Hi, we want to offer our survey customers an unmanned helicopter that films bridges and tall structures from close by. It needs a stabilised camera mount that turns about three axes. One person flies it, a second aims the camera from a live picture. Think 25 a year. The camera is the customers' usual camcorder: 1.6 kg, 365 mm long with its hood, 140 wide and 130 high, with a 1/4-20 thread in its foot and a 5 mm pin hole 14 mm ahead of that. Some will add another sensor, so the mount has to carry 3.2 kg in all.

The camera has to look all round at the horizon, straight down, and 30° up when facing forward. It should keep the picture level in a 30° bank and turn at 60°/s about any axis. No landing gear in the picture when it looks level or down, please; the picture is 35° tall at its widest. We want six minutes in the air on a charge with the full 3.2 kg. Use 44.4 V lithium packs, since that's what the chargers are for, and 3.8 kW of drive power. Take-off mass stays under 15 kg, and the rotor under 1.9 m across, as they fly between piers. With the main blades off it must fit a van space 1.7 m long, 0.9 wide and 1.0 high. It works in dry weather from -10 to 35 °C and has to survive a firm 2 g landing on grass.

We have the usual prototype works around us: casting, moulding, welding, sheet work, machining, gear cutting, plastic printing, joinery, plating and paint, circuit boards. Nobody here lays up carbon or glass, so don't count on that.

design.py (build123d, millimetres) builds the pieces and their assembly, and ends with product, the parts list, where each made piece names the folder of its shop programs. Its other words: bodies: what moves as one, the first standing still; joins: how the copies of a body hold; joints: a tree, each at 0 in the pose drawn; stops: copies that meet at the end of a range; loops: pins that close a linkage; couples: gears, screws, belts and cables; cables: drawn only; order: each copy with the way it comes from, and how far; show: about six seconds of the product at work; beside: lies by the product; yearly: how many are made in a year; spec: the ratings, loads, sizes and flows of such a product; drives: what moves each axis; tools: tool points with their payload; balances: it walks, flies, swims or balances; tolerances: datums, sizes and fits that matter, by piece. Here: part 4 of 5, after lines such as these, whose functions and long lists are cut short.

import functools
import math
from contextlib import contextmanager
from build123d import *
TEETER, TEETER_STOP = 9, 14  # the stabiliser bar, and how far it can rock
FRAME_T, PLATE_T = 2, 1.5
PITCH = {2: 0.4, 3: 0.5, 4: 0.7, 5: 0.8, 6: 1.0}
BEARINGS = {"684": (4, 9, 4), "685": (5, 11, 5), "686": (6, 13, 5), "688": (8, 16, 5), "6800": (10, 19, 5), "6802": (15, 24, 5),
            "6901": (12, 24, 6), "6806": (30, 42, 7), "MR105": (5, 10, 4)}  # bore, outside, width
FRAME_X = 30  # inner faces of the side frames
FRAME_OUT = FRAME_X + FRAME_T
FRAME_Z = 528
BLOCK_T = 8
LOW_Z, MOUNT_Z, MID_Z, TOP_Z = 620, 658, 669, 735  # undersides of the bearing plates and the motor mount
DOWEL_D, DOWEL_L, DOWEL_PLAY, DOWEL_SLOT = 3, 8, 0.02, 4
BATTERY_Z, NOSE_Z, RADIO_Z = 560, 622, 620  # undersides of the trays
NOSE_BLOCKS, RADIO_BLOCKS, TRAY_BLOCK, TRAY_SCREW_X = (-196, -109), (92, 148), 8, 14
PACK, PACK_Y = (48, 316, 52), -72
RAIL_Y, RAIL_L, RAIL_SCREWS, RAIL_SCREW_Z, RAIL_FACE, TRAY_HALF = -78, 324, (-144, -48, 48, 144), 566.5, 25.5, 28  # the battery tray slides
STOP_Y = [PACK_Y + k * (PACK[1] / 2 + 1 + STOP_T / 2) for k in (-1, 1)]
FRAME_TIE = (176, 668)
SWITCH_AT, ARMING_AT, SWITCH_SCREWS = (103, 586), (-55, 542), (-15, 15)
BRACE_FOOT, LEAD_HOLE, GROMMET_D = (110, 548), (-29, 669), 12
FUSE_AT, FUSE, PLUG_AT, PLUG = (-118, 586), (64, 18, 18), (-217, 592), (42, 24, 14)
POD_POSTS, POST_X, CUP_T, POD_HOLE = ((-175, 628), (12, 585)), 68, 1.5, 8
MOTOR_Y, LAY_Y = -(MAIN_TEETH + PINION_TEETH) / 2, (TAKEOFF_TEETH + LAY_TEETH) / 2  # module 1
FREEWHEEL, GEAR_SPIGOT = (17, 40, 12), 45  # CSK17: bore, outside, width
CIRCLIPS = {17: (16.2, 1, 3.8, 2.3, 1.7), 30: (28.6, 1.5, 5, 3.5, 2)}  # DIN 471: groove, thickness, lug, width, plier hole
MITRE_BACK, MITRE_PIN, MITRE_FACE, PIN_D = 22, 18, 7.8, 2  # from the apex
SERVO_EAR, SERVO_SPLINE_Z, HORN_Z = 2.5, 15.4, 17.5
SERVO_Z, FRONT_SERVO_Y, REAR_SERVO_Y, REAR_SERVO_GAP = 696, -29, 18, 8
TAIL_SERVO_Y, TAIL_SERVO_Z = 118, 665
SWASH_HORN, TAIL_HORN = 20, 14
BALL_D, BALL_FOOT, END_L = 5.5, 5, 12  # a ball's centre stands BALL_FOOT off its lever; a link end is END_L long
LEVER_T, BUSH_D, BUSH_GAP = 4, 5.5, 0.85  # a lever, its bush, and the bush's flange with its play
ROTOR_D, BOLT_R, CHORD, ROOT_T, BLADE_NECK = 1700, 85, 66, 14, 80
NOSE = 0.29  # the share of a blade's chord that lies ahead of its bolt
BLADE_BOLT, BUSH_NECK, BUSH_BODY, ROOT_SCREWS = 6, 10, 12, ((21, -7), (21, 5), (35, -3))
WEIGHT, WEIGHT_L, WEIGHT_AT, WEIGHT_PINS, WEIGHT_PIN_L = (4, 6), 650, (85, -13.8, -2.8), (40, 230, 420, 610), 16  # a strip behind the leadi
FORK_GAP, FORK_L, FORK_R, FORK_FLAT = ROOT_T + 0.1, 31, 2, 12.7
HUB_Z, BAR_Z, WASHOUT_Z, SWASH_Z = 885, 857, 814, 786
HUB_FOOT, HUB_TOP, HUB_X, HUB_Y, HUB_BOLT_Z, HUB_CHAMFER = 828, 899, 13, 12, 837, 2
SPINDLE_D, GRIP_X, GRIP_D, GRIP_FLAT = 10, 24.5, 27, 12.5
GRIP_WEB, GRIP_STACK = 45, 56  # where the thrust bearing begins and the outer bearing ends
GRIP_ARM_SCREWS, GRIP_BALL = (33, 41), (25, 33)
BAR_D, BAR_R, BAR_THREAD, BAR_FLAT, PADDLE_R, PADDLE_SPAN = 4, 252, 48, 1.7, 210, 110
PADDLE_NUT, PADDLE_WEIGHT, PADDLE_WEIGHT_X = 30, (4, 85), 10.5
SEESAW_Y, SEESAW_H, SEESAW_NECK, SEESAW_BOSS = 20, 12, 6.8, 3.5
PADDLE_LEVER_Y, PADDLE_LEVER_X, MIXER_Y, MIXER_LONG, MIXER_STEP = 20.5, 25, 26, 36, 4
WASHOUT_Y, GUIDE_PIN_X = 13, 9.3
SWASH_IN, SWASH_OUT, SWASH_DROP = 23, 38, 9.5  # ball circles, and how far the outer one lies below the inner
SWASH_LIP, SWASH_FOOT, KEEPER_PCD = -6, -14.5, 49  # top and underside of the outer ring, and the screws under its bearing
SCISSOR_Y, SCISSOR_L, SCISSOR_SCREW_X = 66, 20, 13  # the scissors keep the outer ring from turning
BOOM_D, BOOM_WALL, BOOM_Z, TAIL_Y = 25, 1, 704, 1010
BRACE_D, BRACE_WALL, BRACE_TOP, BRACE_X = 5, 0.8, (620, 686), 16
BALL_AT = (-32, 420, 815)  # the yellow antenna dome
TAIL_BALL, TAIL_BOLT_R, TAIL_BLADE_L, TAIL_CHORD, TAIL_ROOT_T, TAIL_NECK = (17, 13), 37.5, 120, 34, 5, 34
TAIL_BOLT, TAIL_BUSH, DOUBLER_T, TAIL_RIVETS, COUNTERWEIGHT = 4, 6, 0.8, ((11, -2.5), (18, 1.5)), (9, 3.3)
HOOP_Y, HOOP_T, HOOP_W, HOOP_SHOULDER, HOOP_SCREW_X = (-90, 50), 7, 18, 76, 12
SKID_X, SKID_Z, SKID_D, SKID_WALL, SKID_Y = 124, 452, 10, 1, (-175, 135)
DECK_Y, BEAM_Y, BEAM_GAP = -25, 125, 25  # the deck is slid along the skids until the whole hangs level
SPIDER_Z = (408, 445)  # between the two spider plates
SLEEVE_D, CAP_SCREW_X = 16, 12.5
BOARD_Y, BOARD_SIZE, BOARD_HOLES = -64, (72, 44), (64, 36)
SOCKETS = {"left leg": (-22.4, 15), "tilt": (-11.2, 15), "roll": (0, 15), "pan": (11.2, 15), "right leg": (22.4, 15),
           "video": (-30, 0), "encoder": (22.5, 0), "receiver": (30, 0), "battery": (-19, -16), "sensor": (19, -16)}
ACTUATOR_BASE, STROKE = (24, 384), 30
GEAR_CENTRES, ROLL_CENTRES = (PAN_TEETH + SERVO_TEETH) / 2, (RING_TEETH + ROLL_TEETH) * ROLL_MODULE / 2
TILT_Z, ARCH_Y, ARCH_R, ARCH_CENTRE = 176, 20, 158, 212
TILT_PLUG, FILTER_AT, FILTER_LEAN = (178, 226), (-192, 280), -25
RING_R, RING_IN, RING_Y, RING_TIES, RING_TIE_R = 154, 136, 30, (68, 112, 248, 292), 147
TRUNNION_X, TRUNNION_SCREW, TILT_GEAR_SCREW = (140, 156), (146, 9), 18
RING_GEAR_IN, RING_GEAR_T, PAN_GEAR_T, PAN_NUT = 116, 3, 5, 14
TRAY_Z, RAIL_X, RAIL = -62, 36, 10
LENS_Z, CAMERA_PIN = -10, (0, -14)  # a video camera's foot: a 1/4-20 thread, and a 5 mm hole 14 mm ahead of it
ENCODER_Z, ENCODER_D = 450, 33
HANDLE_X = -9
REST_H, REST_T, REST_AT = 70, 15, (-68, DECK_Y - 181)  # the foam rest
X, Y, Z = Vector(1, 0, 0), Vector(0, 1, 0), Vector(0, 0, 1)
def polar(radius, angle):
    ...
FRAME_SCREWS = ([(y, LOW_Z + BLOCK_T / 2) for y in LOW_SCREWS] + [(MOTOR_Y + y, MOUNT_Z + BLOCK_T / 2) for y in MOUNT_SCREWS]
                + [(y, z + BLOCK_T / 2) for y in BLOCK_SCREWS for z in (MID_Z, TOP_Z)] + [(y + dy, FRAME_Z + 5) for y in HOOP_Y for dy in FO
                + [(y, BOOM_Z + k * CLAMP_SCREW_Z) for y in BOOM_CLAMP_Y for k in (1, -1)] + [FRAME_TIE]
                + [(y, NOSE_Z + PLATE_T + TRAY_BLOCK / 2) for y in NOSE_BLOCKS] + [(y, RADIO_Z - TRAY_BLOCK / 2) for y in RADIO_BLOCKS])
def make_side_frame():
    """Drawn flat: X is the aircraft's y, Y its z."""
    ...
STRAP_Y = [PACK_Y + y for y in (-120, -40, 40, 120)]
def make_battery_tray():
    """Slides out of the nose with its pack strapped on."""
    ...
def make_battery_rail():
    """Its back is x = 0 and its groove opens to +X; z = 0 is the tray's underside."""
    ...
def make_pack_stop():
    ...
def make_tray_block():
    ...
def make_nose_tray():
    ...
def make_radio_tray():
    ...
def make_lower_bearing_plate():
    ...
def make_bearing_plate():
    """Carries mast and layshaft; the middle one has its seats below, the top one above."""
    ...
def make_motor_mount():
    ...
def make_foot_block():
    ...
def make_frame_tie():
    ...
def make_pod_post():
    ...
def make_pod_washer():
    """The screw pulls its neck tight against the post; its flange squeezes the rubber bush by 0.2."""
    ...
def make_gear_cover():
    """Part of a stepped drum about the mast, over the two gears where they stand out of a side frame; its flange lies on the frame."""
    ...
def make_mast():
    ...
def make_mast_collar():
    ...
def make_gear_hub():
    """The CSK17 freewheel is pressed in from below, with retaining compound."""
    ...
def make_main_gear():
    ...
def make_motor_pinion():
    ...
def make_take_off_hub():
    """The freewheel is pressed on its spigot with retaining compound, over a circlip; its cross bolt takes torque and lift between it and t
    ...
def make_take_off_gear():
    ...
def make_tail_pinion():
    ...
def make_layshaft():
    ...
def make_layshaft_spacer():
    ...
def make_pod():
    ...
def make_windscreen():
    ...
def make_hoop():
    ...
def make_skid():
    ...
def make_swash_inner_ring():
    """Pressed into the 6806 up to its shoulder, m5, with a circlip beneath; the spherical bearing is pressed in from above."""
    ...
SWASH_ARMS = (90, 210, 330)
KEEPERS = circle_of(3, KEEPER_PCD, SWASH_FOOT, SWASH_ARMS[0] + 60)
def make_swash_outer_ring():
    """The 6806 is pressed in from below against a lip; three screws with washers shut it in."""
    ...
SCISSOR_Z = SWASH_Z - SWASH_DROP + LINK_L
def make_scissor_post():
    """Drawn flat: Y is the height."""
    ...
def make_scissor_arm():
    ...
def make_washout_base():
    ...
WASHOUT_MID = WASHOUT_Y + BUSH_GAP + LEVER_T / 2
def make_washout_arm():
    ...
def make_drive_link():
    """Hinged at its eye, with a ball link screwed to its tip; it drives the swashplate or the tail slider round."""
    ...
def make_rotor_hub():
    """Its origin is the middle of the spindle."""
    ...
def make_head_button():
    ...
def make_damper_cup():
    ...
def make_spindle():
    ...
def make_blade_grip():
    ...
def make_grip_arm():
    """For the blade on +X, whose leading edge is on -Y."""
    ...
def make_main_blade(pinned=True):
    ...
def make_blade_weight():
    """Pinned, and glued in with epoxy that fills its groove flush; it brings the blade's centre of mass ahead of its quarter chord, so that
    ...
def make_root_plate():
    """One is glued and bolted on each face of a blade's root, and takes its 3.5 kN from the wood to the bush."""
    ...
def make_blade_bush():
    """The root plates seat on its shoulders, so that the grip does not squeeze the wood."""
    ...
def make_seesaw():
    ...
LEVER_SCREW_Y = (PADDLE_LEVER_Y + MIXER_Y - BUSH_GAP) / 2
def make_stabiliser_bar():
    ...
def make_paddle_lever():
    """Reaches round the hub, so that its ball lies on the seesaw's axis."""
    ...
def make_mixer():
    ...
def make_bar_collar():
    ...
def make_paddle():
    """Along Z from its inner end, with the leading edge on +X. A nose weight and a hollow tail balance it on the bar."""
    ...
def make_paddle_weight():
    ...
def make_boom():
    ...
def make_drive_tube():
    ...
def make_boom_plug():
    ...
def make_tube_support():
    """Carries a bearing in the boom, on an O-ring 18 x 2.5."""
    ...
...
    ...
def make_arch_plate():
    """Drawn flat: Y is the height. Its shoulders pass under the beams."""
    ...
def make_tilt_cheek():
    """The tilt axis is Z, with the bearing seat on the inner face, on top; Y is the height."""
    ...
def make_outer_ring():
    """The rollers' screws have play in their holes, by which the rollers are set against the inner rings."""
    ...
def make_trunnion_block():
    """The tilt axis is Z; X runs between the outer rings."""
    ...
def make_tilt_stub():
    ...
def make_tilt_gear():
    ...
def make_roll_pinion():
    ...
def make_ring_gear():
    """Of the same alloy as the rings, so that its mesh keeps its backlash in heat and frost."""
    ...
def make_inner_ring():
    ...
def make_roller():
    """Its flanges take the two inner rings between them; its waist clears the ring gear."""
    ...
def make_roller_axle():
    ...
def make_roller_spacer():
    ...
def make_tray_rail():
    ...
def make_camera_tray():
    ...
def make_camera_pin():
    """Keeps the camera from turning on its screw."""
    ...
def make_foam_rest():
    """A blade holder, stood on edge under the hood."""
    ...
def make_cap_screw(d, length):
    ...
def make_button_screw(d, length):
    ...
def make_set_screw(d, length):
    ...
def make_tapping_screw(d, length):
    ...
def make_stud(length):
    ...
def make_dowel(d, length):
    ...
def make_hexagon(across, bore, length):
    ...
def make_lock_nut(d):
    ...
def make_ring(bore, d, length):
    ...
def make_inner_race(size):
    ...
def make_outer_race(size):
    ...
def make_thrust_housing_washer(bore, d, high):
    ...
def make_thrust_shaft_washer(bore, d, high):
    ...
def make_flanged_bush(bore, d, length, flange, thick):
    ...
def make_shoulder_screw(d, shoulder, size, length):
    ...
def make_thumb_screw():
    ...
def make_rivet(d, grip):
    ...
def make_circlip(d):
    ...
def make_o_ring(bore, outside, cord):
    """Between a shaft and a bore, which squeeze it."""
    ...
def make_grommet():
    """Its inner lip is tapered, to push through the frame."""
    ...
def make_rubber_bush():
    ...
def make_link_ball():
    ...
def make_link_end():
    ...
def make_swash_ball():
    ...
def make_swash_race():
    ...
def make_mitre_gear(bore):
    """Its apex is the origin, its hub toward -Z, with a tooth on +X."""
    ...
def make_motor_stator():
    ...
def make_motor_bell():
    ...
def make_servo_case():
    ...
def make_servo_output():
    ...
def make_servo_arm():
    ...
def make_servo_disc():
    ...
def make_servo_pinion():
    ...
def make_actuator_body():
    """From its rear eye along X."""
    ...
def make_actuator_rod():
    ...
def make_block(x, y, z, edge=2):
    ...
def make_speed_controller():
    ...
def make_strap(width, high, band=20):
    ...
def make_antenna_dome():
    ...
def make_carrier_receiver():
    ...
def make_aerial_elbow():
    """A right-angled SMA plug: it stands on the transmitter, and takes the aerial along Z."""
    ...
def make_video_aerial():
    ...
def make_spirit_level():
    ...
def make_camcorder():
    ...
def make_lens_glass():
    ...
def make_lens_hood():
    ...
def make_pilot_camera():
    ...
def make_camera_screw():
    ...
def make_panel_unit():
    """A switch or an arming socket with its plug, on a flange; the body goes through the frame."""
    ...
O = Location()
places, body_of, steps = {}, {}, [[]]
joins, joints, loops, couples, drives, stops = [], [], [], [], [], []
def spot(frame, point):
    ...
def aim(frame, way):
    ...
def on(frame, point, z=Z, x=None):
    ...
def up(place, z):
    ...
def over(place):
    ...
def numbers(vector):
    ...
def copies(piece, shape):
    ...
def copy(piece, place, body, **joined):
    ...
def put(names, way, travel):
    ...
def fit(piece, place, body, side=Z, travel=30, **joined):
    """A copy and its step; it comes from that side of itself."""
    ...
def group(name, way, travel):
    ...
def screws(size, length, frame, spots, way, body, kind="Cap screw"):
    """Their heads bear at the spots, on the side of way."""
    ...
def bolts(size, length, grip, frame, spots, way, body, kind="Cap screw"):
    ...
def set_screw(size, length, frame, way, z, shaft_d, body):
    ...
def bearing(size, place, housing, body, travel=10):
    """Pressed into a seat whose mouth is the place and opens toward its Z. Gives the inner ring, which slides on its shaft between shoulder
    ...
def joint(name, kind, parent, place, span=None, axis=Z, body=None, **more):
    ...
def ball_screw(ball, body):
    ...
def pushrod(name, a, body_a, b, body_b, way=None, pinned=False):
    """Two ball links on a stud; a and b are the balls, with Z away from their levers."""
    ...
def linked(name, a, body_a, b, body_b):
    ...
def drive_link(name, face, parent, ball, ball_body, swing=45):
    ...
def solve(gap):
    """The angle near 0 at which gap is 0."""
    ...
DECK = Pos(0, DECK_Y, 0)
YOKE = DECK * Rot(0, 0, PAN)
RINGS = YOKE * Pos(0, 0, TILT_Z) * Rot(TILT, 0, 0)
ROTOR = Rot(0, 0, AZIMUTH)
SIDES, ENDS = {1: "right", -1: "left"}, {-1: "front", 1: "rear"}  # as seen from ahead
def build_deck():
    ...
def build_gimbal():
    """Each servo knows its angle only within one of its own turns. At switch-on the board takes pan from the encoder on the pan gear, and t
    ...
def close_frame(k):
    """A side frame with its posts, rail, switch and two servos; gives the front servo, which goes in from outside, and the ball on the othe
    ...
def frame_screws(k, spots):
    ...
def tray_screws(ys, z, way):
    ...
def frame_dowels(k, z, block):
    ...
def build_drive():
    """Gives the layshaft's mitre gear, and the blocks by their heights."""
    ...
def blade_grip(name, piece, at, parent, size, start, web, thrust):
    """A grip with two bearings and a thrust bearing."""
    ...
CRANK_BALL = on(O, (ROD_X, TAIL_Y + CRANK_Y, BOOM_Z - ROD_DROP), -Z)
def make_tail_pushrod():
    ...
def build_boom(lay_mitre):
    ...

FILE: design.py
def build_head(rear_ball, *front_servos):
    swash, sides = up(ROTOR, SWASH_Z), [ROTOR * Rot(0, 0, 180 * i) for i in (0, 1)]
    with group("swashplate", Z, 80):
        inner = fit("Swash inner ring", swash, "swash inner")
        put([copy("Swash race", swash, "swash inner", press=inner), copy("Swash ball", swash, "swash ball")], Z, 12)
        with group("swash outer", -Z, 16):
            level = Pos(0, 0, SWASH_Z)
            joins.append([bearing("6806", over(up(level, SWASH_FOOT)), fit("Swash outer ring", level, "swash outer"), "swash inner"), inner, "press"])
            put([copy("Keeper washer", over(level * Pos(p)), "swash outer") for p in KEEPERS], -Z, 4)
            screws(3, 8, up(level, -0.8), KEEPERS, -Z, "swash outer", "Button screw")
        fit("Circlip 30", up(swash, SWASH_FOOT - CIRCLIPS[30][1]), "swash inner", -Z, 6, snap=inner)
    # The ball slides and may also turn on the mast; the drive links take the inner ring round
    joint("swash ball", "slide", "rotor", swash, [-13, 13])
    joint("swash inner", "ball", "swash ball", swash, [-13, 13])
    joint("swash outer", "hinge", "swash inner", up(swash, -SWASH_DROP))
    tops = [on(O, (*polar(SWASH_OUT, angle), SWASH_Z - SWASH_DROP), polar(1, angle)) for angle in SWASH_ARMS]
    pushrod("rear servo rod", rear_ball, "rear servo", tops[0], "swash outer", Z, pinned=True)
    second, face = up(tops[0], BALL_FOOT + 3), on(O, (LEVER_T / 2, SCISSOR_Y, SCISSOR_Z), X, Y)
    with group("scissors", Z, 30):
        arm = fit("Scissor arm", up(face, BUSH_GAP), "scissor arm")
        fit("Lever bush", over(up(face, BUSH_GAP)), "scissor arm", Z, 6, press=arm)
        drive_link("scissor link", over(face * Pos(-SCISSOR_L, 0, BUSH_GAP)), "scissor arm", second, "swash outer", 60)
    screws(2, 20, second, [Z * 3], Z, "swash outer")
    fit("Scissor post", on(O, (0, SCISSOR_Y, TOP_Z + BLOCK_T), -Y, X), "frame", -Z, 14)
    screws(3, 12, O, [(k * SCISSOR_SCREW_X, SCISSOR_Y, TOP_Z + BLOCK_T + 5) for k in SIDES], Z, "frame")
    fit("Shoulder screw", face, "frame", Z, 12)
    joint("scissor arm", "hinge", "frame", face, [-55, 55])
    for (at, output), top in zip(front_servos, tops[1:]):
        name, ball = body_of[output], over(at * Pos(SWASH_HORN, 0, HORN_Z - 4 - BALL_FOOT))  # on the arm's inner face, clear of the pod
        with group(f"{name} arm", aim(at, Z), 12):
            fit("Servo arm", at, name, press=output)
            pushrod(f"{name} rod", ball, name, top, "swash outer", aim(ball, Z), pinned=True)
        screws(3, 8, at, [Z * HORN_Z], Z, name)
        ball_screw(top, "swash outer")
    drivers = [on(side, (SWASH_IN, 0, SWASH_Z), X) for side in sides]
    with group("washout", Z, 70):
        base = fit("Washout base", up(ROTOR, WASHOUT_Z), "washout")
        fit("Washout bush", up(ROTOR, WASHOUT_Z - 6), "washout", Z, 14, press=base)
        for i, side in enumerate(sides):
            name, at = f"washout arm {i + 1}", up(side, WASHOUT_Z)
            face = on(at, Y * WASHOUT_Y, Y)
            with group(name, aim(face, Z), 20):
                arm = fit("Washout arm", at, name)
                fit("Lever bush", over(up(face, BUSH_GAP)), name, Z, 6, press=arm)
                drive_link(f"swash driver {i + 1}", on(at, (SWASH_IN, LEVER_T / 2 + BUSH_GAP, 0), -Y), name, drivers[i], "swash inner")
            fit("Shoulder screw", face, "washout", Z, 12)
            joint(name, "hinge", "washout", face, [-25, 25])
    joint("washout", "slide", "rotor", up(ROTOR, WASHOUT_Z), [-7, 7])
    for ball in drivers:
        ball_screw(ball, "swash inner")
    centre, rocker = up(ROTOR, HUB_Z), up(ROTOR, BAR_Z) * Rot(TEETER, 0, 0)
    with group("hub", Z, 45):
        hub = fit("Rotor hub", centre, "rotor")
        put([copy("Dowel 2x28", side * Pos(GUIDE_PIN_X, 0, HUB_FOOT - 21.5), "rotor", glue=hub) for side in sides], -Z, 9)
        fit("Head button", up(ROTOR, HUB_TOP), "rotor")
        screws(3, 8, ROTOR, [Z * (HUB_TOP + 3)], Z, "rotor")
        with group("seesaw", aim(rocker, Y), 36):
            seesaw = fit("Seesaw", rocker, "seesaw")
            for way in (Y, -Y):
                bearing("684", on(rocker, way * SEESAW_Y, way), seesaw, "paddles")
        for side in sides:
            fit("Lever bush", on(side, (HUB_X, 0, BAR_Z), X), "rotor", Z, 6, press=hub)
            fit("Shoulder screw", on(side, (HUB_X - LEVER_T - 0.1, 0, BAR_Z), X), "seesaw", Z, 12)
        # The spindle can rock a degree or two in its dampers; here it is fast to the hub
        spindle = fit("Spindle", on(centre, (0, 0, 0), X), "rotor", Z, 75)
        for side in sides:
            at = on(side, Z * HUB_Z, X)
            cup = fit("Damper cup", at, "rotor", Z, 55, press=hub)
            for x in (5.75, 2.25):
                joins.append([fit("Damper", up(at, GRIP_X - x), "rotor", Z, 42, press=cup), spindle, "press"])  # squeezed by 14% and greased
            fit("Spindle shim", up(at, GRIP_X - 0.5), "rotor", Z, 35)
    bolts(4, 30, 2 * HUB_Y, ROTOR, [(0, -HUB_Y, HUB_BOLT_Z)], -Y, "rotor")
    fit("Stabiliser bar", on(rocker, (0, 0, 0), Y, X), "paddles", Z, BAR_R + 25)
    # In flight the paddles' air load and the bar's spin keep the seesaw level; at rest it stays where the links' friction leaves it
    joint("seesaw", "hinge", "rotor", rocker, [-TEETER_STOP - TEETER, TEETER_STOP - TEETER], X, holds_by="load")
    stops.extend({"joint": "seesaw", "at": k * TEETER_STOP - TEETER, "between": [seesaw, hub]} for k in SIDES)
    joint("paddles", "hinge", "seesaw", rocker, [-20, 20], Y)
    grips = []
    for i, side in enumerate(sides):
        bar, lever, name = rocker * Rot(0, 0, 180 * i), f"mixer {i + 1}", f"blade {i + 1}"
        fit("Bar shim", on(bar, Y * SEESAW_Y, Y), "paddles", Z, BAR_R - 15)
        fit("Paddle lever", bar, "paddles", Y, BAR_R + 10)
        set_screw(3, 6, bar * Pos(0, LEVER_SCREW_Y, 0), X, 0, 2 * BAR_FLAT, "paddles")
        pushrod(f"paddle rod {i + 1}", on(side, (-SWASH_IN - BALL_FOOT, WASHOUT_MID, WASHOUT_Z), -X), f"washout arm {i + 1}", on(bar, (-PADDLE_LEVER_X - BALL_FOOT, 0, 0), -X), "paddles")
        # Mixer and grip stand where the rods, cut for a level head, put them
        mixer = lambda a, bar=bar: on(bar * Rot(0, a, 0), Y * MIXER_Y, Y, X)
        pitch = lambda a: up(side, HUB_Z) * Rot(0, 0, 180) * Rot(a, 0, 0)
        ball = lambda frame, x: frame * Pos(-x, 0, LEVER_T + BALL_FOOT + (0 if x == MIXER_LONG else MIXER_STEP))  # one stands on a spacer, so that the two links pass each other
        horn_ball = lambda a: on(pitch(a), (GRIP_BALL[0], -GRIP_BALL[1], 0), -Y)
        apart = lambda a, b: (a.position - b.position).length
        level, low = mixer(0, up(side, BAR_Z)), on(side, (0, SWASH_IN, SWASH_Z), Y)
        at = mixer(solve(lambda a: apart(ball(mixer(a), MIXER_LONG), low) - apart(ball(level, MIXER_LONG), low)))
        angle = solve(lambda a: apart(horn_ball(a), ball(at, GRIP_BALL[0])) - apart(horn_ball(0), ball(level, GRIP_BALL[0])))
        with group(lever, aim(bar, Y), BAR_R - 20):
            fit("Lever bush", over(at), lever, Z, 6)
            joins.append([f"Lever bush-{len(places['Lever bush'])}", fit("Mixer", at, lever, Z, 6), "press"])
        joint(lever, "hinge", "paddles", at, [-55, 55])
        collar = on(bar, Y * (MIXER_Y + LEVER_T + 0.1), Y, X)
        fit("Bar collar", collar, "paddles", Z, BAR_R - 25)
        set_screw(3, 4, collar, X, 3, BAR_D, "paddles")
        root = on(bar, Y * PADDLE_R, Y, X)
        fit("Nut M4", over(root), "paddles", -Z, BAR_THREAD)  # locks the paddle level
        with group(f"paddle {i + 1}", aim(bar, Y), BAR_THREAD):
            fit("Paddle weight", root * Pos(PADDLE_WEIGHT_X, 0, 2), "paddles", -Z, 90, glue=fit("Paddle", root, "paddles"))
            fit("Nut M4", up(root, PADDLE_NUT) * Rot(0, 0, 90), "paddles", X, 10)
        barrel = on(pitch(angle), (0, 0, 0), X, Y)
        with group(name, aim(barrel, Z), 40):
            blade_grip(name, "Blade grip", barrel, "rotor", "6800", GRIP_X, GRIP_WEB, 5.5)
            fit("Grip arm", pitch(angle), name, -Y, 10)
            screws(3, 10, pitch(angle), [(x, -GRIP_FLAT - 4.5, 0) for x in GRIP_ARM_SCREWS], -Y, name)
        fit("Washer M6", up(barrel, GRIP_STACK), "rotor", Z, 45)
        screws(6, 12, barrel, [Z * (GRIP_STACK + 1.6)], Z, "rotor")
        joint(name, "hinge", "rotor", up(barrel, GRIP_WEB), [-25, 25], -Z)
        pushrod(f"swash rod {i + 1}", low, "swash inner", ball(at, MIXER_LONG), lever)
        fit(f"Spacer M2x{MIXER_STEP}", at * Pos(-GRIP_BALL[0], 0, LEVER_T), lever, Z, 6)
        pushrod(f"grip rod {i + 1}", horn_ball(angle), name, ball(at, GRIP_BALL[0]), lever, pinned=True)
        screws(2, 12 + MIXER_STEP, ball(at, GRIP_BALL[0]), [Z * 3], Z, lever)
        grips.append((name, pitch(angle) * Pos(BOLT_R, 0, 0)))
    return grips


def build_aircraft():
    rest = [p for p in FRAME_SCREWS if p[1] not in [z + BLOCK_T / 2 for z in (LOW_Z, MOUNT_Z, MID_Z, TOP_Z)]]
    with group("aircraft", Z, 60):
        right, rear = close_frame(1)
        mitre, blocks = build_drive()
        build_boom(mitre)
        put([copy("Foot block", Pos(0, y, FRAME_Z), "frame") for y in HOOP_Y] + [copy("Frame tie", on(O, (-FRAME_X, *FRAME_TIE), X), "frame")], -X, 20)
        with group("nose tray", -X, 10):
            plate = fit("Nose tray", Pos(0, 0, NOSE_Z), "frame")
            put([copy("Tray block", Pos(0, y, NOSE_Z + PLATE_T), "frame") for y in NOSE_BLOCKS], Z, 10)
            tray_screws(NOSE_BLOCKS, NOSE_Z, -Z)
            fit("Speed controller", Pos(0, -150, NOSE_Z + PLATE_T), "frame", glue=plate)  # heat-conducting tape
            fit("Radio pack", Pos(0, -233, NOSE_Z + PLATE_T), "frame", glue=plate)  # it lifts off hook-and-loop tape
        with group("radio tray", -X, 10):
            plate = fit("Radio tray", Pos(0, 0, RADIO_Z), "frame")
            put([copy("Tray block", Pos(0, y, RADIO_Z - TRAY_BLOCK), "frame") for y in RADIO_BLOCKS], -Z, 10)
            tray_screws(RADIO_BLOCKS, RADIO_Z + PLATE_T, Z)
            fit("Flight controller", Pos(0, sum(RADIO_BLOCKS) / 2, RADIO_Z + PLATE_T), "frame", Z, 5, glue=plate)  # foam tape
        frame_screws(1, rest)
        left, tail = close_frame(-1)
        for z, block in blocks.items():
            frame_dowels(-1, z, block)
        frame_screws(-1, FRAME_SCREWS)
        fit("Flight fuse", on(O, (-FRAME_OUT, *FUSE_AT), -X, Y), "frame", glue="Side frame-2")  # double-sided tape
        fit("Flight plug", on(O, (-FRAME_OUT, *PLUG_AT), -X, Y), "frame", glue="Side frame-2")  # the socket half is glued; the pair is one piece here
        ball_screw(tail, "tail servo")
        linked("tail rod", tail, "tail servo", CRANK_BALL, "bellcrank")
        for k, side in SIDES.items():
            foot, top = Vector(k * (FRAME_OUT + BRACE_EYE / 2), *BRACE_FOOT), Vector(k * (BRACE_X + BRACE_EYE / 2), *BRACE_TOP)
            along, flat = (top - foot).normalized(), Vector(0, BRACE.Y, BRACE.Z)
            with group(f"{side} brace", k * X, 15):
                tube = fit("Brace", on(O, foot + along * (BRACE_SOCKET + 0.1), along), "frame")
                for at in (on(O, foot, k * X, flat), on(O, top, -k * X, -flat)):
                    put([copy("Brace end", at, "frame", glue=tube)], (at.position - (foot + top) / 2), 22)
            bolts(3, 14, BRACE_EYE + FRAME_T, O, [foot + k * X * (BRACE_EYE / 2)], k * X, "frame")
        bolts(3, 50, 2 * (BRACE_X + BRACE_EYE), O, [(BRACE_X + BRACE_EYE, *BRACE_TOP)], X, "frame")
        for y in HOOP_Y:
            fit("Hoop", Pos(0, y, SKID_Z), "frame", -Z)
            screws(3, 16, O, [(k * HOOP_SCREW_X, y, FRAME_Z - HOOP_T) for k in SIDES], -Z, "frame")
        for k in SIDES:
            seat = lambda s: on(DECK, (k * SKID_X, s * BEAM_Y - BEAM_GAP / 2 + 2, SKID_Z), Y)
            with group(f"{SIDES[k]} skid", -Y, 260):
                skid = fit("Skid", Pos(k * SKID_X, 0, SKID_Z), "frame")
                fit("Skid sleeve", seat(-1), "frame", Z, 300, press=skid)
            fit("Skid sleeve", seat(1), "frame", Z, 50, press=skid)
            bolts(3, 25, 18, O, [(k * (SKID_X + 9), y, SKID_Z) for y in HOOP_Y], k * X, "frame")
        grips = build_head(rear, left, right)
    for at in places["Saddle"]:
        fit("Saddle cap", at, "frame", Y, 15)
        screws(3, 16, at, [(k * CAP_SCREW_X, 8.5, 0) for k in SIDES], Y, "frame")
    with group("battery", -Y, 345):
        plate = fit("Battery tray", Pos(0, 0, BATTERY_Z), "frame")
        put([copy("Pack stop", Pos(0, y, BATTERY_Z + PLATE_T), "frame") for y in STOP_Y], Z, 10)
        tray_screws(STOP_Y, BATTERY_Z, -Z)
        pack = fit("Flight pack", Pos(0, PACK_Y, BATTERY_Z + PLATE_T), "frame")
        for y in STRAP_Y:  # they close with hook and loop
            strap = copy("Strap", Pos(0, y, BATTERY_Z + (PLATE_T + PACK[2]) / 2), "frame", tie=pack)
            joins.append([strap, plate, "tie"])
            steps[-1].append({"put": [strap], "in_place": "tied"})
    for k in SIDES:
        screws(3, 12, O, [(k * FRAME_OUT, STOP_Y[0], RAIL_SCREW_Z)], k * X, "frame", "Thumb screw")
    with group("pod", -Y, 320):
        pod = fit("Pod", O, "frame")
        fit("Windscreen", O, "frame", Z - Y, 30, glue=pod)
        for k in SIDES:
            for piece in ("Rubber bush", "Pod washer"):
                put([copy(piece, on(O, (k * POST_X, y, z), k * X), "frame") for y, z in POD_POSTS], k * X, 20)
    for k in SIDES:
        screws(3, 10, O, [(k * (POST_X + 2 * CUP_T + 1), y, z) for y, z in POD_POSTS], k * X, "frame", "Button screw")
    for name, at in grips:
        # Main and tail blades can swing on their bolts against friction, and line up as they spin; here they are fast
        with group(f"main {name}", aim(at, X), 45):
            wood = fit("Main blade", at, name)
            strip = on(at, Vector(WEIGHT_AT) + Z * WEIGHT[0] / 2, X, Z)
            fit("Blade weight", strip, name, -X, 8, glue=wood)
            put([copy(f"Dowel {PIN_D}x{WEIGHT_PIN_L}", on(strip, (0, NOSE * CHORD + WEIGHT_AT[1] - 0.5, z), -Y), name, glue=wood) for z in WEIGHT_PINS], aim(at, -Y), 20)
            fit("Blade bush", up(at, -ROOT_T / 2), name, Z, 16, glue=wood)
            fit("Root plate", up(at, ROOT_T / 2 - PLATE_T), name, Z, 8, glue=wood)
            fit("Root plate", up(at, -ROOT_T / 2), name, -Z, 8, glue=wood)
            bolts(3, 20, ROOT_T, at, [(*p, ROOT_T / 2) for p in ROOT_SCREWS], Z, name, "Button screw")
        fit("Blade bolt", up(at, FORK_FLAT - 25), name, Z, 38)
        fit("Washer M5", up(over(at), FORK_FLAT), name, Z, 12)
        fit("Lock nut M5", up(over(at), FORK_FLAT + 1), name, Z, 10)


def lay_out():
    build_deck()
    build_gimbal()
    build_aircraft()
    fit("Foam rest", on(Pos(REST_AT) * Rot(0, 0, -4), (0, 5, 0), -Y, X), "frame", Z, 60)


lay_out()


# ---------------------------------------------------------------- wiring where pod and plates hide it
# Each lead has its plug and is tied to the nearest plate or standoff on both sides of a joint; plugs and ties are not drawn

def via(body, frame, *points):
    return [(body, spot(frame, p)) for p in points]


def lead(d, colour, corners, cover="plastic"):
    """Straight from corner to corner, and round each at a little over three diameters."""
    points = [p for _, p in corners]
    ways = [(b - a).normalized() for a, b in zip(points, points[1:])]
    through = [(*corners[0], ways[0])]
    for (body, p), before, after, a, b in zip(corners[1:], points, points[2:], ways, ways[1:]):
        run = 3.3 * d * math.tan(math.radians(a.get_angle(b)) / 2)
        run = min(max(run, 2 * d), (p - through[-1][1]).length - 0.5, (after - p).length - (0.5 if after is points[-1] else 0.45 * (after - p).length))
        through += [(body, p - a * run, a), (body, p + b * run, b)]
    through.append((*corners[-1], ways[-1]))
    return {"d": d, "finish": f"{colour} {cover}", "through": [[body, numbers(p), numbers(way)] for body, p, way in through]}


def airframe(*points):
    return via("frame", O, *points)


def from_socket(name, top, dx=0):
    x, y = SOCKETS[name][0] + dx, BOARD_Y + SOCKETS[name][1]
    return via("frame", DECK, (x, y, SPIDER_Z[0] + 6.6), (x, y, top))


def down_the_pan_shaft(name, top, x, y):
    return from_socket(name, top) + via("frame", DECK, (x, y, top)) + via("pan", YOKE, (x, y, 366))


def round_the_ring(y, radius, start, end):
    return via("tilt", RINGS, *((polar(radius, a)[0], y, polar(radius, a)[1]) for a in range(start, end - 1, -18)))


def over_the_tilt_axis(y, side, out):
    """Down the left cheek, under the stub in a loop, and onto the face of an outer ring."""
    return (via("pan", YOKE, (-TRUNNION_X[1] - 6, y, TILT_Z + 50)) + via("tilt", RINGS, (-TRUNNION_X[1] - 6, -side * 24, -out), (-TRUNNION_X[1] - 6, side * (RING_Y + 6), -out))
            + round_the_ring(side * (RING_Y + 6), 120 + out, 180, 108))


def onto_the_roll_axis(x):
    return via("tilt", RINGS, (x, RING_Y + 6, 142), (x, 120, 125), (x, 172, 50), (x, 172, 0)) + via("roll", RINGS, (x, 146, 0))


def side_loop(k):
    """A sleeved loom leaves under the frames, and goes forward inside the pod."""
    return [(k * 78, 102, 514), (k * 104, 98, 552), (k * 80, 80, 603), (k * 48, 40, 603)]


def wiring():
    switch_y, esc_top, radio, x = SWITCH_AT[0], NOSE_Z + PLATE_T + 26, RADIO_Z + 14, -FRAME_OUT - 7
    pack_y, (plug_y, plug_z), (fuse_y, fuse_z), (arming_y, arming_z) = PACK_Y - PACK[1] / 2, PLUG_AT, FUSE_AT, ARMING_AT
    power = lambda colour, *points, d=7: lead(d, colour, airframe(*points), "silicone rubber")
    leads = [
        *(power(colour, (8, pack_y, z), (8, -273, z), (x, -273, z), (x, plug_y - PLUG[0] / 2, z)) for colour, z in (("red", plug_z - 6), ("black", plug_z + 6))),
        power("black", (x, plug_y + PLUG[0] / 2, plug_z + 6), (-52, -160, plug_z + 6), (-52, -160, 644), (-25, -160, 644)),
        power("red", (x, plug_y + PLUG[0] / 2, fuse_z), (x, fuse_y - FUSE[0] / 2, fuse_z)),
        power("red", (x, fuse_y + FUSE[0] / 2, fuse_z), (x, -18, fuse_z + 4), (x - 2, -18, arming_z), (x - 2, arming_y + 10.5, arming_z)),
        power("red", (x - 2, arming_y - 10.5, arming_z), (x - 2, -82, arming_z), (-58, -126, 552), (-58, -130, 644), (-25, -130, 644)),
        *(power(colour, (at, -118, esc_top), (at, -118, MOUNT_Z + 11), (at, MOTOR_Y - 25.2, MOUNT_Z + 11), d=5.5) for at, colour in ((-7, "red"), (0, "black"), (7, "blue"))),
        lead(5, "black", airframe((20, switch_y, 580), (2, switch_y, 580), (2, switch_y, 514), *side_loop(1), (48, -222, 603), (48, -222, 640), (21, -222, 640))),
        *(lead(3, colour, airframe((20, y, 592), (at, y, 592), (at, 168, 598), (at, 168, radio - 4), (at, 143, radio - 4))) for colour, at, y in (("red", 8, switch_y), ("black", 4, switch_y - 3.5))),
        lead(5, "black", airframe((-4, 143, radio - 4), (-4, 174, radio - 4), (-4, 174, 590), (-8, 108, 570), (-8, 104, 514), *side_loop(-1), (-44, -145, 606), (-44, -145, 644), (-25, -145, 644))),
        *(lead(2.5, "black", airframe((k * 18, 104, radio), (k * 37, 104, radio), (k * 37, 70, LEAD_HOLE[1] - 2), (k * 37, *LEAD_HOLE), (k * 10, *LEAD_HOLE), (k * 10, FRONT_SERVO_Y, SERVO_Z - 10.1))) for k in SIDES),
        lead(2.5, "black", airframe((18, 111, radio), (45, 111, radio), (45, 70, 672), (45, REAR_SERVO_Y, 672), (45, REAR_SERVO_Y, SERVO_Z - 10.1))),
        lead(2.5, "black", airframe((-18, 138, radio), (-57, 138, radio), (-57, 162, radio + 6), (-57, 162, TAIL_SERVO_Z), (-57, TAIL_SERVO_Y + 30.3, TAIL_SERVO_Z))),
        lead(2.5, "black", airframe((-13, 143, radio - 4), (-13, 194, radio - 4), (-20, 194, BOOM_Z + 8), (-12, 240, BOOM_Z + 13), (-8, BALL_AT[1] - 12, BOOM_Z + 16), (BALL_AT[0] + 4, BALL_AT[1] - 9, BALL_AT[2] - 17))),
        *(lead(3, colour, from_socket("battery", 470 + dx, dx) + via("frame", DECK, (dx - 58, -30, 456), (dx - 58, 49, 456))) for dx, colour in ((-2.5, "black"), (2.5, "red"))),
        lead(2.5, "black", from_socket("receiver", 460) + via("frame", DECK, (52, -30, 452), (52, 50, 452))),
        lead(2.5, "black", from_socket("encoder", 458) + via("frame", DECK, (ENCODER_D / 2 + 5.5, -30, ENCODER_Z), (ENCODER_D / 2 + 5.5, -7, ENCODER_Z))),
        lead(2.5, "black", from_socket("pan", 433) + via("frame", DECK, (32, -20, 430), (32, 92, 424), (0, 92, 424), (0, GEAR_CENTRES + 30.3, 424))),
        *(lead(2.5, "#b8c4f0", from_socket(f"{side} leg", 492) + via("frame", DECK, (k * 84, -BEAM_Y, 458), (k * 84, -BEAM_Y, 424))
               + via(f"{side} actuator", DECK, (k * 38, -BEAM_Y, 424), (k * 38, -BEAM_Y, ACTUATOR_BASE[1] + 27))) for k, side in SIDES.items()),
        lead(2.5, "red", down_the_pan_shaft("tilt", 494, 1.8, -1.8) + via("pan", YOKE, (60, -2, 366), (100, 0, 350), (140, 0, 350), (202, -8, 292), (202, -28, 274),
                                                                        (TILT_PLUG[0], -25, 258), (TILT_PLUG[0], -24.5, TILT_PLUG[1] + 11))),
        lead(2.5, "red", via("pan", YOKE, (TILT_PLUG[0], -25, TILT_PLUG[1] - 11), (TILT_PLUG[0], -25, 196), (204, -25, 196), (204, 0, 196), (204, 0, TILT_Z + GEAR_CENTRES - 10.1))),
        lead(2.5, "red", down_the_pan_shaft("video", 498, -1.8, -1.8) + via("pan", YOKE, (-60, -2, 366), (-100, -4, 350), (-140, -4, 350), (-178, -4, 322), (-222, -14, 304), (-232, -27, 272), (-207.5, -27, 275))),
        lead(2.5, "red", via("pan", YOKE, (-205, -27, 252), (-213, -27, 240), (-213, -4, 240), (-183, -4, 225), (-183, -4, TILT_Z + 10))),
        lead(2.5, "black", down_the_pan_shaft("roll", 502, -1.8, 1.8) + via("pan", YOKE, (-60, 4, 366), (-100, 6, 342), (-146, 10, 288)) + over_the_tilt_axis(10, -1, 26)
             + via("tilt", RINGS, (-48, -56, ROLL_CENTRES), (-30.3, -56, ROLL_CENTRES))),
        lead(2.5, "black", down_the_pan_shaft("sensor", 506, 1.8, 1.8) + via("pan", YOKE, (-16, 16, 366), (-60, 10, 366), (-100, 0, 342), (-146, -4, 288)) + over_the_tilt_axis(-5, 1, 22)
             + onto_the_roll_axis(0) + via("roll", RINGS, (0, 142, TRAY_Z - 5), (0, 64, TRAY_Z - 5))),
    ]
    for x, out, last in ((-3, 26, [(-3, 142, 40), (HANDLE_X, 104, 76), (HANDLE_X + 17, 70, 66), (HANDLE_X + 17, -100, 56), (HANDLE_X + 15, -118, LENS_Z + 54)]), (3, 30, [(22, 132, -14), (22, 118, -14)])):
        leads.append(lead(2.5, "black", via("pan", YOKE, (-183, -x - 11, TILT_Z + 10), (-183, -x - 11, 280), (-162, -x - 11, 280)) + over_the_tilt_axis(-x - 11, 1, out)
                          + onto_the_roll_axis(x) + via("roll", RINGS, *last)))
    return leads


if __name__ == "__main__":
    assembly = Compound(children=[
        *copies("Actuator body", make_actuator_body()),  # Actuator body
        *copies("Actuator rod", make_actuator_rod()),  # Actuator rod
        *copies("Aerial elbow", make_aerial_elbow()),  # Aerial elbow
        *copies("Antenna dome", make_antenna_dome()),  # Antenna dome
        *copies("Antenna stalk", make_antenna_stalk()),  # Antenna stalk
        *copies("Arch plate", make_arch_plate()),  # Arch plate
        *copies("Arming socket", make_panel_unit()),  # Arming socket
        *copies("Bar collar", make_bar_collar()),  # Bar collar
        *copies("Bar shim", make_ring(4.1, 5.6, 0.5)),  # Bar shim
        *copies("Battery rail", make_battery_rail()),  # Battery rail
        *copies("Battery tray", make_battery_tray()),  # Battery tray
        *copies("Beam cap", make_beam_cap()),  # Beam cap
        *copies("Beam plate", make_beam_plate()),  # Beam plate
        *copies("Bearing 6800 inner", make_inner_race("6800")),  # Bearing 6800 inner
        *copies("Bearing 6800 outer", make_outer_race("6800")),  # Bearing 6800 outer
        *copies("Bearing 6802 inner", make_inner_race("6802")),  # Bearing 6802 inner
        *copies("Bearing 6802 outer", make_outer_race("6802")),  # Bearing 6802 outer
        *copies("Bearing 6806 inner", make_inner_race("6806")),  # Bearing 6806 inner
        *copies("Bearing 6806 outer", make_outer_race("6806")),  # Bearing 6806 outer
        *copies("Bearing 684 inner", make_inner_race("684")),  # Bearing 684 inner
        *copies("Bearing 684 outer", make_outer_race("684")),  # Bearing 684 outer
        *copies("Bearing 685 inner", make_inner_race("685")),  # Bearing 685 inner
        *copies("Bearing 685 outer", make_outer_race("685")),  # Bearing 685 outer
        *copies("Bearing 686 inner", make_inner_race("686")),  # Bearing 686 inner
        *copies("Bearing 686 outer", make_outer_race("686")),  # Bearing 686 outer
        *copies("Bearing 688 inner", make_inner_race("688")),  # Bearing 688 inner
        *copies("Bearing 688 outer", make_outer_race("688")),  # Bearing 688 outer
        *copies("Bearing 6901 inner", make_inner_race("6901")),  # Bearing 6901 inner
        *copies("Bearing 6901 outer", make_outer_race("6901")),  # Bearing 6901 outer
        *copies("Bearing MR105 inner", make_inner_race("MR105")),  # Bearing MR105 inner
        *copies("Bearing MR105 outer", make_outer_race("MR105")),  # Bearing MR105 outer
        *copies("Bearing plate", make_bearing_plate()),  # Bearing plate
        *copies("Bellcrank", make_bellcrank()),  # Bellcrank
        *copies("Blade bolt", make_shoulder_screw(BLADE_BOLT, 25, 5, 9.5)),  # Blade bolt
        *copies("Blade bush", make_blade_bush()),  # Blade bush
        *copies("Blade grip", make_blade_grip()),  # Blade grip
        *copies("Blade weight", make_blade_weight()),  # Blade weight
        *copies("Boom", make_boom()),  # Boom
        *copies("Boom clamp", make_boom_clamp()),  # Boom clamp
        *copies("Boom plug", make_boom_plug()),  # Boom plug
        *copies("Brace", make_brace()),  # Brace
        *copies("Brace clamp", make_brace_clamp()),  # Brace clamp
        *copies("Brace end", make_brace_end()),  # Brace end
        *copies("Button screw M3x10", make_button_screw(3, 10)),  # Button screw M3x10
        *copies("Button screw M3x12", make_button_screw(3, 12)),  # Button screw M3x12
        *copies("Button screw M3x14", make_button_screw(3, 14)),  # Button screw M3x14
        *copies("Button screw M3x20", make_button_screw(3, 20)),  # Button screw M3x20
        *copies("Button screw M3x25", make_button_screw(3, 25)),  # Button screw M3x25
        *copies("Button screw M3x35", make_button_screw(3, 35)),  # Button screw M3x35
        *copies("Button screw M3x6", make_button_screw(3, 6)),  # Button screw M3x6
        *copies("Button screw M3x8", make_button_screw(3, 8)),  # Button screw M3x8
        *copies("Button screw M4x8", make_button_screw(4, 8)),  # Button screw M4x8
        *copies("Camcorder", make_camcorder()),  # Camcorder
        *copies("Camera pin", make_camera_pin()),  # Camera pin
        *copies("Camera screw", make_camera_screw()),  # Camera screw
        *copies("Camera servo case", make_servo_case()),  # Camera servo case

        *copies("Camera servo output", make_servo_output()),  # Camera servo output
        *copies("Camera tray", make_camera_tray()),  # Camera tray
        *copies("Cap screw M2x12", make_cap_screw(2, 12)),  # Cap screw M2x12
        *copies("Cap screw M2x16", make_cap_screw(2, 16)),  # Cap screw M2x16
        *copies("Cap screw M2x20", make_cap_screw(2, 20)),  # Cap screw M2x20
        *copies("Cap screw M3x10", make_cap_screw(3, 10)),  # Cap screw M3x10
        *copies("Cap screw M3x12", make_cap_screw(3, 12)),  # Cap screw M3x12
        *copies("Cap screw M3x14", make_cap_screw(3, 14)),  # Cap screw M3x14
        *copies("Cap screw M3x16", make_cap_screw(3, 16)),  # Cap screw M3x16
        *copies("Cap screw M3x20", make_cap_screw(3, 20)),  # Cap screw M3x20
        *copies("Cap screw M3x25", make_cap_screw(3, 25)),  # Cap screw M3x25
        *copies("Cap screw M3x50", make_cap_screw(3, 50)),  # Cap screw M3x50
        *copies("Cap screw M3x6", make_cap_screw(3, 6)),  # Cap screw M3x6
        *copies("Cap screw M3x8", make_cap_screw(3, 8)),  # Cap screw M3x8
        *copies("Cap screw M4x12", make_cap_screw(4, 12)),  # Cap screw M4x12
        *copies("Cap screw M4x30", make_cap_screw(4, 30)),  # Cap screw M4x30
        *copies("Cap screw M4x35", make_cap_screw(4, 35)),  # Cap screw M4x35
        *copies("Cap screw M6x12", make_cap_screw(6, 12)),  # Cap screw M6x12
        *copies("Carrier board", make_carrier_board()),  # Carrier board
        *copies("Carrier pack", make_block(54, 42, 22, 4)),  # Carrier pack
        *copies("Carrier receiver", make_carrier_receiver()),  # Carrier receiver
        *copies("Circlip 17", make_circlip(17)),  # Circlip 17
        *copies("Circlip 30", make_circlip(30)),  # Circlip 30
        *copies("Corner post", make_corner_post()),  # Corner post
        *copies("Counterweight", make_counterweight()),  # Counterweight
        *copies("Crank bracket", make_crank_bracket()),  # Crank bracket
        *copies("Damper", make_o_ring(SPINDLE_D, 16, 3.5)),  # Damper
        *copies("Damper cup", make_damper_cup()),  # Damper cup
        *copies("Dowel 2x16", make_dowel(PIN_D, WEIGHT_PIN_L)),  # Dowel 2x16
        *copies("Dowel 2x28", make_dowel(2, 28)),  # Dowel 2x28
        *copies("Dowel 3x8", make_dowel(DOWEL_D, DOWEL_L)),  # Dowel 3x8
        *copies("Dowel 4x22", make_dowel(4, 22)),  # Dowel 4x22
        *copies("Drive link", make_drive_link()),  # Drive link
        *copies("Drive tube", make_drive_tube()),  # Drive tube
        *copies("Encoder reader", make_block(10, 14, 6.5, 1)),  # Encoder reader
        *copies("Encoder ring", make_ring(25.05, ENCODER_D, 3)),  # Encoder ring
        *copies("Fin side plate", make_fin_side_plate()),  # Fin side plate
        *copies("Flight controller", make_block(36, 46, 16)),  # Flight controller
        *copies("Flight fuse", make_block(*FUSE)),  # Flight fuse
        *copies("Flight pack", make_block(*PACK)),  # Flight pack
        *copies("Flight plug", make_block(*PLUG)),  # Flight plug
        *copies("Foam rest", make_foam_rest()),  # Foam rest
        *copies("Foot block", make_foot_block()),  # Foot block
        *copies("Frame tie", make_frame_tie()),  # Frame tie
        *copies("Freewheel", make_ring(23.1, *FREEWHEEL[1:])),  # Freewheel
        *copies("Freewheel inner ring", make_ring(FREEWHEEL[0], 23, FREEWHEEL[2])),  # Freewheel inner ring
        *copies("Gear cover", make_gear_cover()),  # Gear cover
        *copies("Gear hub", make_gear_hub()),  # Gear hub
        *copies("Grip arm", make_grip_arm()),  # Grip arm
        *copies("Grip shim 10", make_ring(10.1, 13, 0.5)),  # Grip shim 10
        *copies("Grip shim 5", make_ring(5.1, 6.6, 0.5)),  # Grip shim 5
        *copies("Grommet", make_grommet()),  # Grommet
        *copies("Head button", make_head_button()),  # Head button
        *copies("Hoop", make_hoop()),  # Hoop
        *copies("Horizontal fin", make_horizontal_fin()),  # Horizontal fin
        *copies("Inertial sensor", make_block(24, 24, 9)),  # Inertial sensor
        *copies("Inner ring", make_inner_ring()),  # Inner ring
        *copies("Keeper washer", make_ring(3.2, 9, 0.8)),  # Keeper washer
        *copies("Layshaft", make_layshaft()),  # Layshaft
        *copies("Layshaft spacer", make_layshaft_spacer()),  # Layshaft spacer
        *copies("Leg", make_leg()),  # Leg
        *copies("Leg knuckle", make_leg_knuckle()),  # Leg knuckle
        *copies("Leg pivot", make_leg_pivot()),  # Leg pivot
        *copies("Leg stub", make_leg_stub()),  # Leg stub
        *copies("Lens glass", make_lens_glass()),  # Lens glass
        *copies("Lens hood", make_lens_hood()),  # Lens hood
        *copies("Lever bush", make_flanged_bush(4, BUSH_D, 4, 9.5, 0.75)),  # Lever bush
        *copies("Link ball", make_link_ball()),  # Link ball
        *copies("Link end", make_link_end()),  # Link end
        *copies("Lock bush", make_flanged_bush(8, 10, 3, 15, 1)),  # Lock bush
        *copies("Lock lever", make_lock_lever()),  # Lock lever
        *copies("Lock link", make_lock_link()),  # Lock link
        *copies("Lock nut M3", make_lock_nut(3)),  # Lock nut M3
        *copies("Lock nut M4", make_lock_nut(4)),  # Lock nut M4
        *copies("Lock nut M5", make_lock_nut(5)),  # Lock nut M5
        *copies("Lock shaft", make_lock_shaft()),  # Lock shaft
        *copies("Lower bearing plate", make_lower_bearing_plate()),  # Lower bearing plate
        *copies("Main blade", make_main_blade()),  # Main blade
        *copies("Main gear", make_main_gear()),  # Main gear
        *copies("Mast", make_mast()),  # Mast
        *copies("Mast collar", make_mast_collar()),  # Mast collar
        *copies("Mast shim", make_ring(12.1, 15.5, 1)),  # Mast shim
        *copies("Mitre gear 6", make_mitre_gear(6)),  # Mitre gear 6
        *copies("Mitre gear 8", make_mitre_gear(8)),  # Mitre gear 8
        *copies("Mixer", make_mixer()),  # Mixer
        *copies("Motor bell", make_motor_bell()),  # Motor bell
        *copies("Motor mount", make_motor_mount()),  # Motor mount
        *copies("Motor pinion", make_motor_pinion()),  # Motor pinion
        *copies("Motor stator", make_motor_stator()),  # Motor stator
        *copies("Nose tray", make_nose_tray()),  # Nose tray
        *copies("Nut M3", make_hexagon(5.5, 3, 2.4)),  # Nut M3
        *copies("Nut M4", make_hexagon(7, 4, 3.2)),  # Nut M4
        *copies("Outer ring", make_outer_ring()),  # Outer ring
        *copies("Pack stop", make_pack_stop()),  # Pack stop
        *copies("Paddle", make_paddle()),  # Paddle
        *copies("Paddle lever", make_paddle_lever()),  # Paddle lever
        *copies("Paddle weight", make_paddle_weight()),  # Paddle weight
        *copies("Pan gear", make_pan_gear()),  # Pan gear
        *copies("Pan housing", make_pan_housing()),  # Pan housing
        *copies("Pan nut", make_hexagon(21, 14, 7)),  # Pan nut
        *copies("Pan shaft", make_pan_shaft()),  # Pan shaft
        *copies("Pilot camera", make_pilot_camera()),  # Pilot camera
        *copies("Pitch ring", make_pitch_ring()),  # Pitch ring
        *copies("Pitch sleeve", make_pitch_sleeve()),  # Pitch sleeve
        *copies("Pitch yoke", make_pitch_yoke()),  # Pitch yoke
        *copies("Pivot bush", make_flanged_bush(8, 10, 7.5, 15, 1)),  # Pivot bush
        *copies("Pod", make_pod()),  # Pod
        *copies("Pod post", make_pod_post()),  # Pod post
        *copies("Pod washer", make_pod_washer()),  # Pod washer
        *copies("Radio pack", make_block(42, 54, 22, 4)),  # Radio pack
        *copies("Radio switch", make_panel_unit()),  # Radio switch
        *copies("Radio tray", make_radio_tray()),  # Radio tray
        *copies("Ring gear", make_ring_gear()),  # Ring gear
        *copies("Rivet 2x5", make_rivet(2, TAIL_ROOT_T)),  # Rivet 2x5
        *copies("Rod guide", make_rod_guide()),  # Rod guide
        *copies("Roll pinion", make_roll_pinion()),  # Roll pinion
        *copies("Roller", make_roller()),  # Roller
        *copies("Roller axle", make_roller_axle()),  # Roller axle
        *copies("Roller spacer", make_roller_spacer()),  # Roller spacer
        *copies("Root clamp", make_root_clamp()),  # Root clamp
        *copies("Root plate", make_root_plate()),  # Root plate
        *copies("Rotor hub", make_rotor_hub()),  # Rotor hub
        *copies("Rotor side plate", make_rotor_side_plate()),  # Rotor side plate
        *copies("Rubber bush", make_rubber_bush()),  # Rubber bush
        *copies("Saddle", make_saddle()),  # Saddle
        *copies("Saddle cap", make_saddle_cap()),  # Saddle cap
        *copies("Scissor arm", make_scissor_arm()),  # Scissor arm
        *copies("Scissor post", make_scissor_post()),  # Scissor post
        *copies("Seesaw", make_seesaw()),  # Seesaw
        *copies("Servo arm", make_servo_arm()),  # Servo arm
        *copies("Servo disc", make_servo_disc()),  # Servo disc
        *copies("Servo pinion", make_servo_pinion()),  # Servo pinion
        *copies("Set screw M3x4", make_set_screw(3, 4)),  # Set screw M3x4
        *copies("Set screw M3x6", make_set_screw(3, 6)),  # Set screw M3x6
        *copies("Set screw M4x4", make_set_screw(4, 4)),  # Set screw M4x4
        *copies("Set screw M4x5", make_set_screw(4, 5)),  # Set screw M4x5
        *copies("Shoulder screw", make_shoulder_screw(4, 5, 3, 4.5)),  # Shoulder screw
        *copies("Side frame", make_side_frame()),  # Side frame
        *copies("Skid", make_skid()),  # Skid
        *copies("Skid sleeve", make_ring(SKID_D - 0.3, SLEEVE_D, BEAM_GAP - 4)),  # Skid sleeve
        *copies("Spacer M2x4", make_ring(2.2, 4, MIXER_STEP)),  # Spacer M2x4
        *copies("Spacer M3x5", make_ring(3.2, 6, 5)),  # Spacer M3x5
        *copies("Spacer M3x8", make_ring(3.2, 6, 8)),  # Spacer M3x8
        *copies("Spacer M4x8", make_ring(4.2, 8, 8)),  # Spacer M4x8
        *copies("Speed controller", make_speed_controller()),  # Speed controller
        *copies("Spider plate", make_spider_plate()),  # Spider plate
        *copies("Spindle", make_spindle()),  # Spindle
        *copies("Spindle shim", make_ring(10.1, 15.5, 0.5)),  # Spindle shim
        *copies("Spirit level", make_spirit_level()),  # Spirit level
        *copies("Spring pin", make_ring(1.2, PIN_D, 16)),  # Spring pin
        *copies("Stabiliser bar", make_stabiliser_bar()),  # Stabiliser bar
        *copies("Standoff M3x25", make_hexagon(5.5, 3, 25)),  # Standoff M3x25
        *copies("Standoff M3x30", make_hexagon(5.5, 3, 30)),  # Standoff M3x30
        *copies("Standoff M3x40", make_hexagon(5.5, 3, 40)),  # Standoff M3x40
        *copies("Standoff M3x60", make_hexagon(5.5, 3, 60)),  # Standoff M3x60
        *copies("Strap", make_strap(PACK[0], PACK[2] + PLATE_T)),  # Strap
        *copies("Stud M2x12", make_stud(12)),  # Stud M2x12
        *copies("Stud M2x16", make_stud(16)),  # Stud M2x16
        *copies("Stud M2x20", make_stud(20)),  # Stud M2x20
        *copies("Stud M2x33", make_stud(33)),  # Stud M2x33
        *copies("Stud M2x68", make_stud(68)),  # Stud M2x68
        *copies("Support O-ring", make_o_ring(18.6, 23.6, 2.5)),  # Support O-ring
        *copies("Swash ball", make_swash_ball()),  # Swash ball
        *copies("Swash inner ring", make_swash_inner_ring()),  # Swash inner ring
        *copies("Swash outer ring", make_swash_outer_ring()),  # Swash outer ring
        *copies("Swash race", make_swash_race()),  # Swash race
        *copies("Swash servo case", make_servo_case()),  # Swash servo case
        *copies("Swash servo output", make_servo_output()),  # Swash servo output
        *copies("Tail blade", make_tail_blade()),  # Tail blade
        *copies("Tail bolt", make_shoulder_screw(TAIL_BOLT, 20, 3, 7)),  # Tail bolt
        *copies("Tail bush", make_tail_bush()),  # Tail bush
        *copies("Tail clamp", make_tail_clamp()),  # Tail clamp
        *copies("Tail doubler", make_tail_doubler()),  # Tail doubler
        *copies("Tail grip", make_tail_grip()),  # Tail grip
        *copies("Tail hub", make_tail_hub()),  # Tail hub
        *copies("Tail pinion", make_tail_pinion()),  # Tail pinion
        *copies("Tail post", make_tail_post()),  # Tail post
        *copies("Tail pushrod", make_tail_pushrod()),  # Tail pushrod
        *copies("Tail servo case", make_servo_case()),  # Tail servo case
        *copies("Tail servo output", make_servo_output()),  # Tail servo output
        *copies("Tail shaft", make_tail_shaft()),  # Tail shaft
        *copies("Tail spacer", make_tail_spacer()),  # Tail spacer
        *copies("Take-off gear", make_take_off_gear()),  # Take-off gear
        *copies("Take-off hub", make_take_off_hub()),  # Take-off hub
        *copies("Tapping screw", make_tapping_screw(2.9, 9.5)),  # Tapping screw
        *copies("Thrust 10 housing washer", make_thrust_housing_washer(10, 18, 5.5)),  # Thrust 10 housing washer
        *copies("Thrust 10 shaft washer", make_thrust_shaft_washer(10, 18, 5.5)),  # Thrust 10 shaft washer
        *copies("Thrust 5 housing washer", make_thrust_housing_washer(5, 10, 4)),  # Thrust 5 housing washer
        *copies("Thrust 5 shaft washer", make_thrust_shaft_washer(5, 10, 4)),  # Thrust 5 shaft washer
        *copies("Thumb screw M3x12", make_thumb_screw()),  # Thumb screw M3x12
        *copies("Tilt cheek", make_tilt_cheek()),  # Tilt cheek
        *copies("Tilt gear", make_tilt_gear()),  # Tilt gear
        *copies("Tilt plug", make_block(11, 22, 6)),  # Tilt plug
        *copies("Tilt stub", make_tilt_stub()),  # Tilt stub
        *copies("Tray block", make_tray_block()),  # Tray block
        *copies("Tray rail", make_tray_rail()),  # Tray rail
        *copies("Trunnion block", make_trunnion_block()),  # Trunnion block
        *copies("Tube support", make_tube_support()),  # Tube support
        *copies("Vertical fin", make_vertical_fin()),  # Vertical fin
        *copies("Video aerial", make_video_aerial()),  # Video aerial
        *copies("Video filter", make_block(24, 62, 12, 3)),  # Video filter
        *copies("Video transmitter", make_block(30, 44, 9)),  # Video transmitter
        *copies("Washer M3", make_ring(3.2, 7, 0.5)),  # Washer M3
        *copies("Washer M5", make_ring(5.3, 10, 1)),  # Washer M5
        *copies("Washer M6", make_ring(6.4, 12, 1.6)),  # Washer M6
        *copies("Washout arm", make_washout_arm()),  # Washout arm
        *copies("Washout base", make_washout_base()),  # Washout base
        *copies("Washout bush", make_ring(12.04, 14, 12)),  # Washout bush
        *copies("Windscreen", make_windscreen()),  # Windscreen
        *copies("Yoke block", make_yoke_block()),  # Yoke block
    ])


def made(material, finish, **more):
    return {"material": material, "finish": finish, **more}


def bought(name, material, finish, grams, *threads, **more):
    return {"bought": name, "material": material, "finish": finish, "grams": grams, **({"threads": list(threads)} if threads else {}), **more}


def thread(d, start, end, male=False, pitch=None):
    return {"male": male, "d": d, "pitch": pitch or PITCH[d], "from": list(start), "to": list(end)}


ALU, ALU_HARD, BLACK, BRIGHT = "aluminium 6061-T6", "aluminium 7075-T6", "black anodised", "aluminium"
pieces = {name: made(ALU, BLACK) for name in (
    "Side frame", "Battery tray", "Nose tray", "Radio tray", "Tail doubler", "Beam plate", "Spider plate", "Arch plate", "Outer ring", "Inner ring", "Ring gear", "Camera tray",
    "Pack stop", "Tray block", "Beam cap", "Pod washer", "Foot block", "Boom clamp", "Boom", "Brace", "Tail pushrod", "Tail clamp", "Rotor side plate", "Fin side plate", "Crank bracket", "Corner post", "Saddle", "Saddle cap",
    "Yoke block", "Tilt cheek", "Trunnion block", "Tray rail", "Head button", "Damper cup", "Washout base", "Drive link", "Scissor post", "Scissor arm", "Swash outer ring", "Pitch ring", "Pitch yoke", "Bellcrank")}
pieces |= {name: made(ALU, BRIGHT) for name in (
    "Lower bearing plate", "Bearing plate", "Motor mount", "Frame tie", "Pod post", "Mast collar", "Layshaft spacer", "Skid", "Leg", "Leg knuckle", "Drive tube", "Boom plug",
    "Tail post", "Tail spacer", "Roller spacer", "Swash inner ring", "Washout arm", "Seesaw", "Paddle lever", "Mixer", "Bar collar", "Lock shaft")}
pieces |= {name: made(ALU_HARD, BLACK) for name in ("Rotor hub", "Blade grip", "Grip arm", "Tail grip", "Pan gear", "Tilt gear", "Vertical fin", "Horizontal fin", "Root plate")}
pieces |= {name: made(ALU_HARD, BRIGHT) for name in ("Leg stub", "Leg pivot", "Lock lever", "Lock link")}
pieces |= {name: made("hardened shaft steel", "steel") for name in ("Mast", "Spindle", "Layshaft", "Tail shaft", "Roller axle")}
pieces |= {name: made("alloy steel 42CrMo4", "blackened steel") for name in ("Motor pinion", "Tail hub", "Gear hub", "Take-off hub")}
pieces |= {name: made("brass C360", "brass") for name in ("Blade bush", "Tail bush", "Counterweight", "Paddle weight", "Pitch sleeve")}
pieces |= {name: made("acetal (POM)", "black plastic") for name in ("Roll pinion", "Roller", "Tube support")}
pieces |= {name: made("acetal (POM)", "white plastic") for name in ("Main gear", "Take-off gear")}
pieces |= {name: made("PA12", "black plastic") for name in ("Hoop", "Brace clamp", "Brace end", "Rod guide", "Antenna stalk", "Root clamp", "Battery rail", "Gear cover")}
pieces |= {
    "Pod": made("PA12", "white paint"),
    "Windscreen": made("PA12", "#101820 paint"),
    "Main blade": made("spruce", "#1a1e26 paint"),
    "Blade weight": made("brass C360", "#1a1e26 paint"),
    "Tail blade": made("spruce", "#1a1e26 paint"),
    "Tail pinion": made(ALU_HARD, BRIGHT),
    "Tilt stub": made("stainless steel 303", "steel"),
    "Camera pin": made("stainless steel 303", "steel"),
    "Pan housing": made(ALU, "#c8961e anodised"),
    "Pan shaft": made(ALU_HARD, BRIGHT, threads=[thread(PAN_NUT, (0, 0, PAN_THREAD[0]), (0, 0, PAN_THREAD[1]), True, 1)]),
    "Stabiliser bar": made("alloy steel 42CrMo4", "blackened steel", threads=[thread(BAR_D, (0, 0, k * (BAR_R - BAR_THREAD)), (0, 0, k * BAR_R), True) for k in SIDES]),
    "Paddle": made("PA12", "#5a4f66 plastic"),
    "Carrier board": made("FR4", "green"),
    "Foam rest": made("foam", "#3c64dc foam"),
}
for name, piece in pieces.items():
    piece["folder"] = name.lower().replace(" ", "_").replace("-", "_")

STANDARDS = {"Cap screw": "ISO4762", "Button screw": "ISO7380", "Set screw": "ISO4026", "Lock nut": "ISO10511", "Nut": "ISO4032", "Washer": "ISO7089", "Stud": "ROD", "Dowel": "ISO2338", "Rivet": "RIVET"}
for name in places:
    kind, _, size = name.rpartition(" ")
    if kind in STANDARDS:
        pieces[name] = {"bought": f"{STANDARDS[kind]} {size}"}
    elif kind == "Standoff":
        length = int(size[3:])
        pieces[name] = bought(f"hexagon standoff M3 x {length}, female-female, aluminium", "aluminium", "#b8962e anodised", round(0.055 * length, 1), thread(3, (0, 0, 0), (0, 0, length)))
    elif kind == "Spacer":
        pieces[name] = bought(f"aluminium round spacer {size}, plain", "aluminium", BRIGHT, 0.1 if size.startswith("M2") else 0.5)
    elif name.startswith("Bearing ") and size in ("inner", "outer"):
        code = kind.split()[1]
        pieces[name] = {"bought": f"BEARING {code}"} if code not in ("6806", "MR105") else bought("ball bearing {}, {} x {} x {}".format(code, *BEARINGS[code]), "steel", "steel", {"6806": 12, "MR105": 0.4}[code])
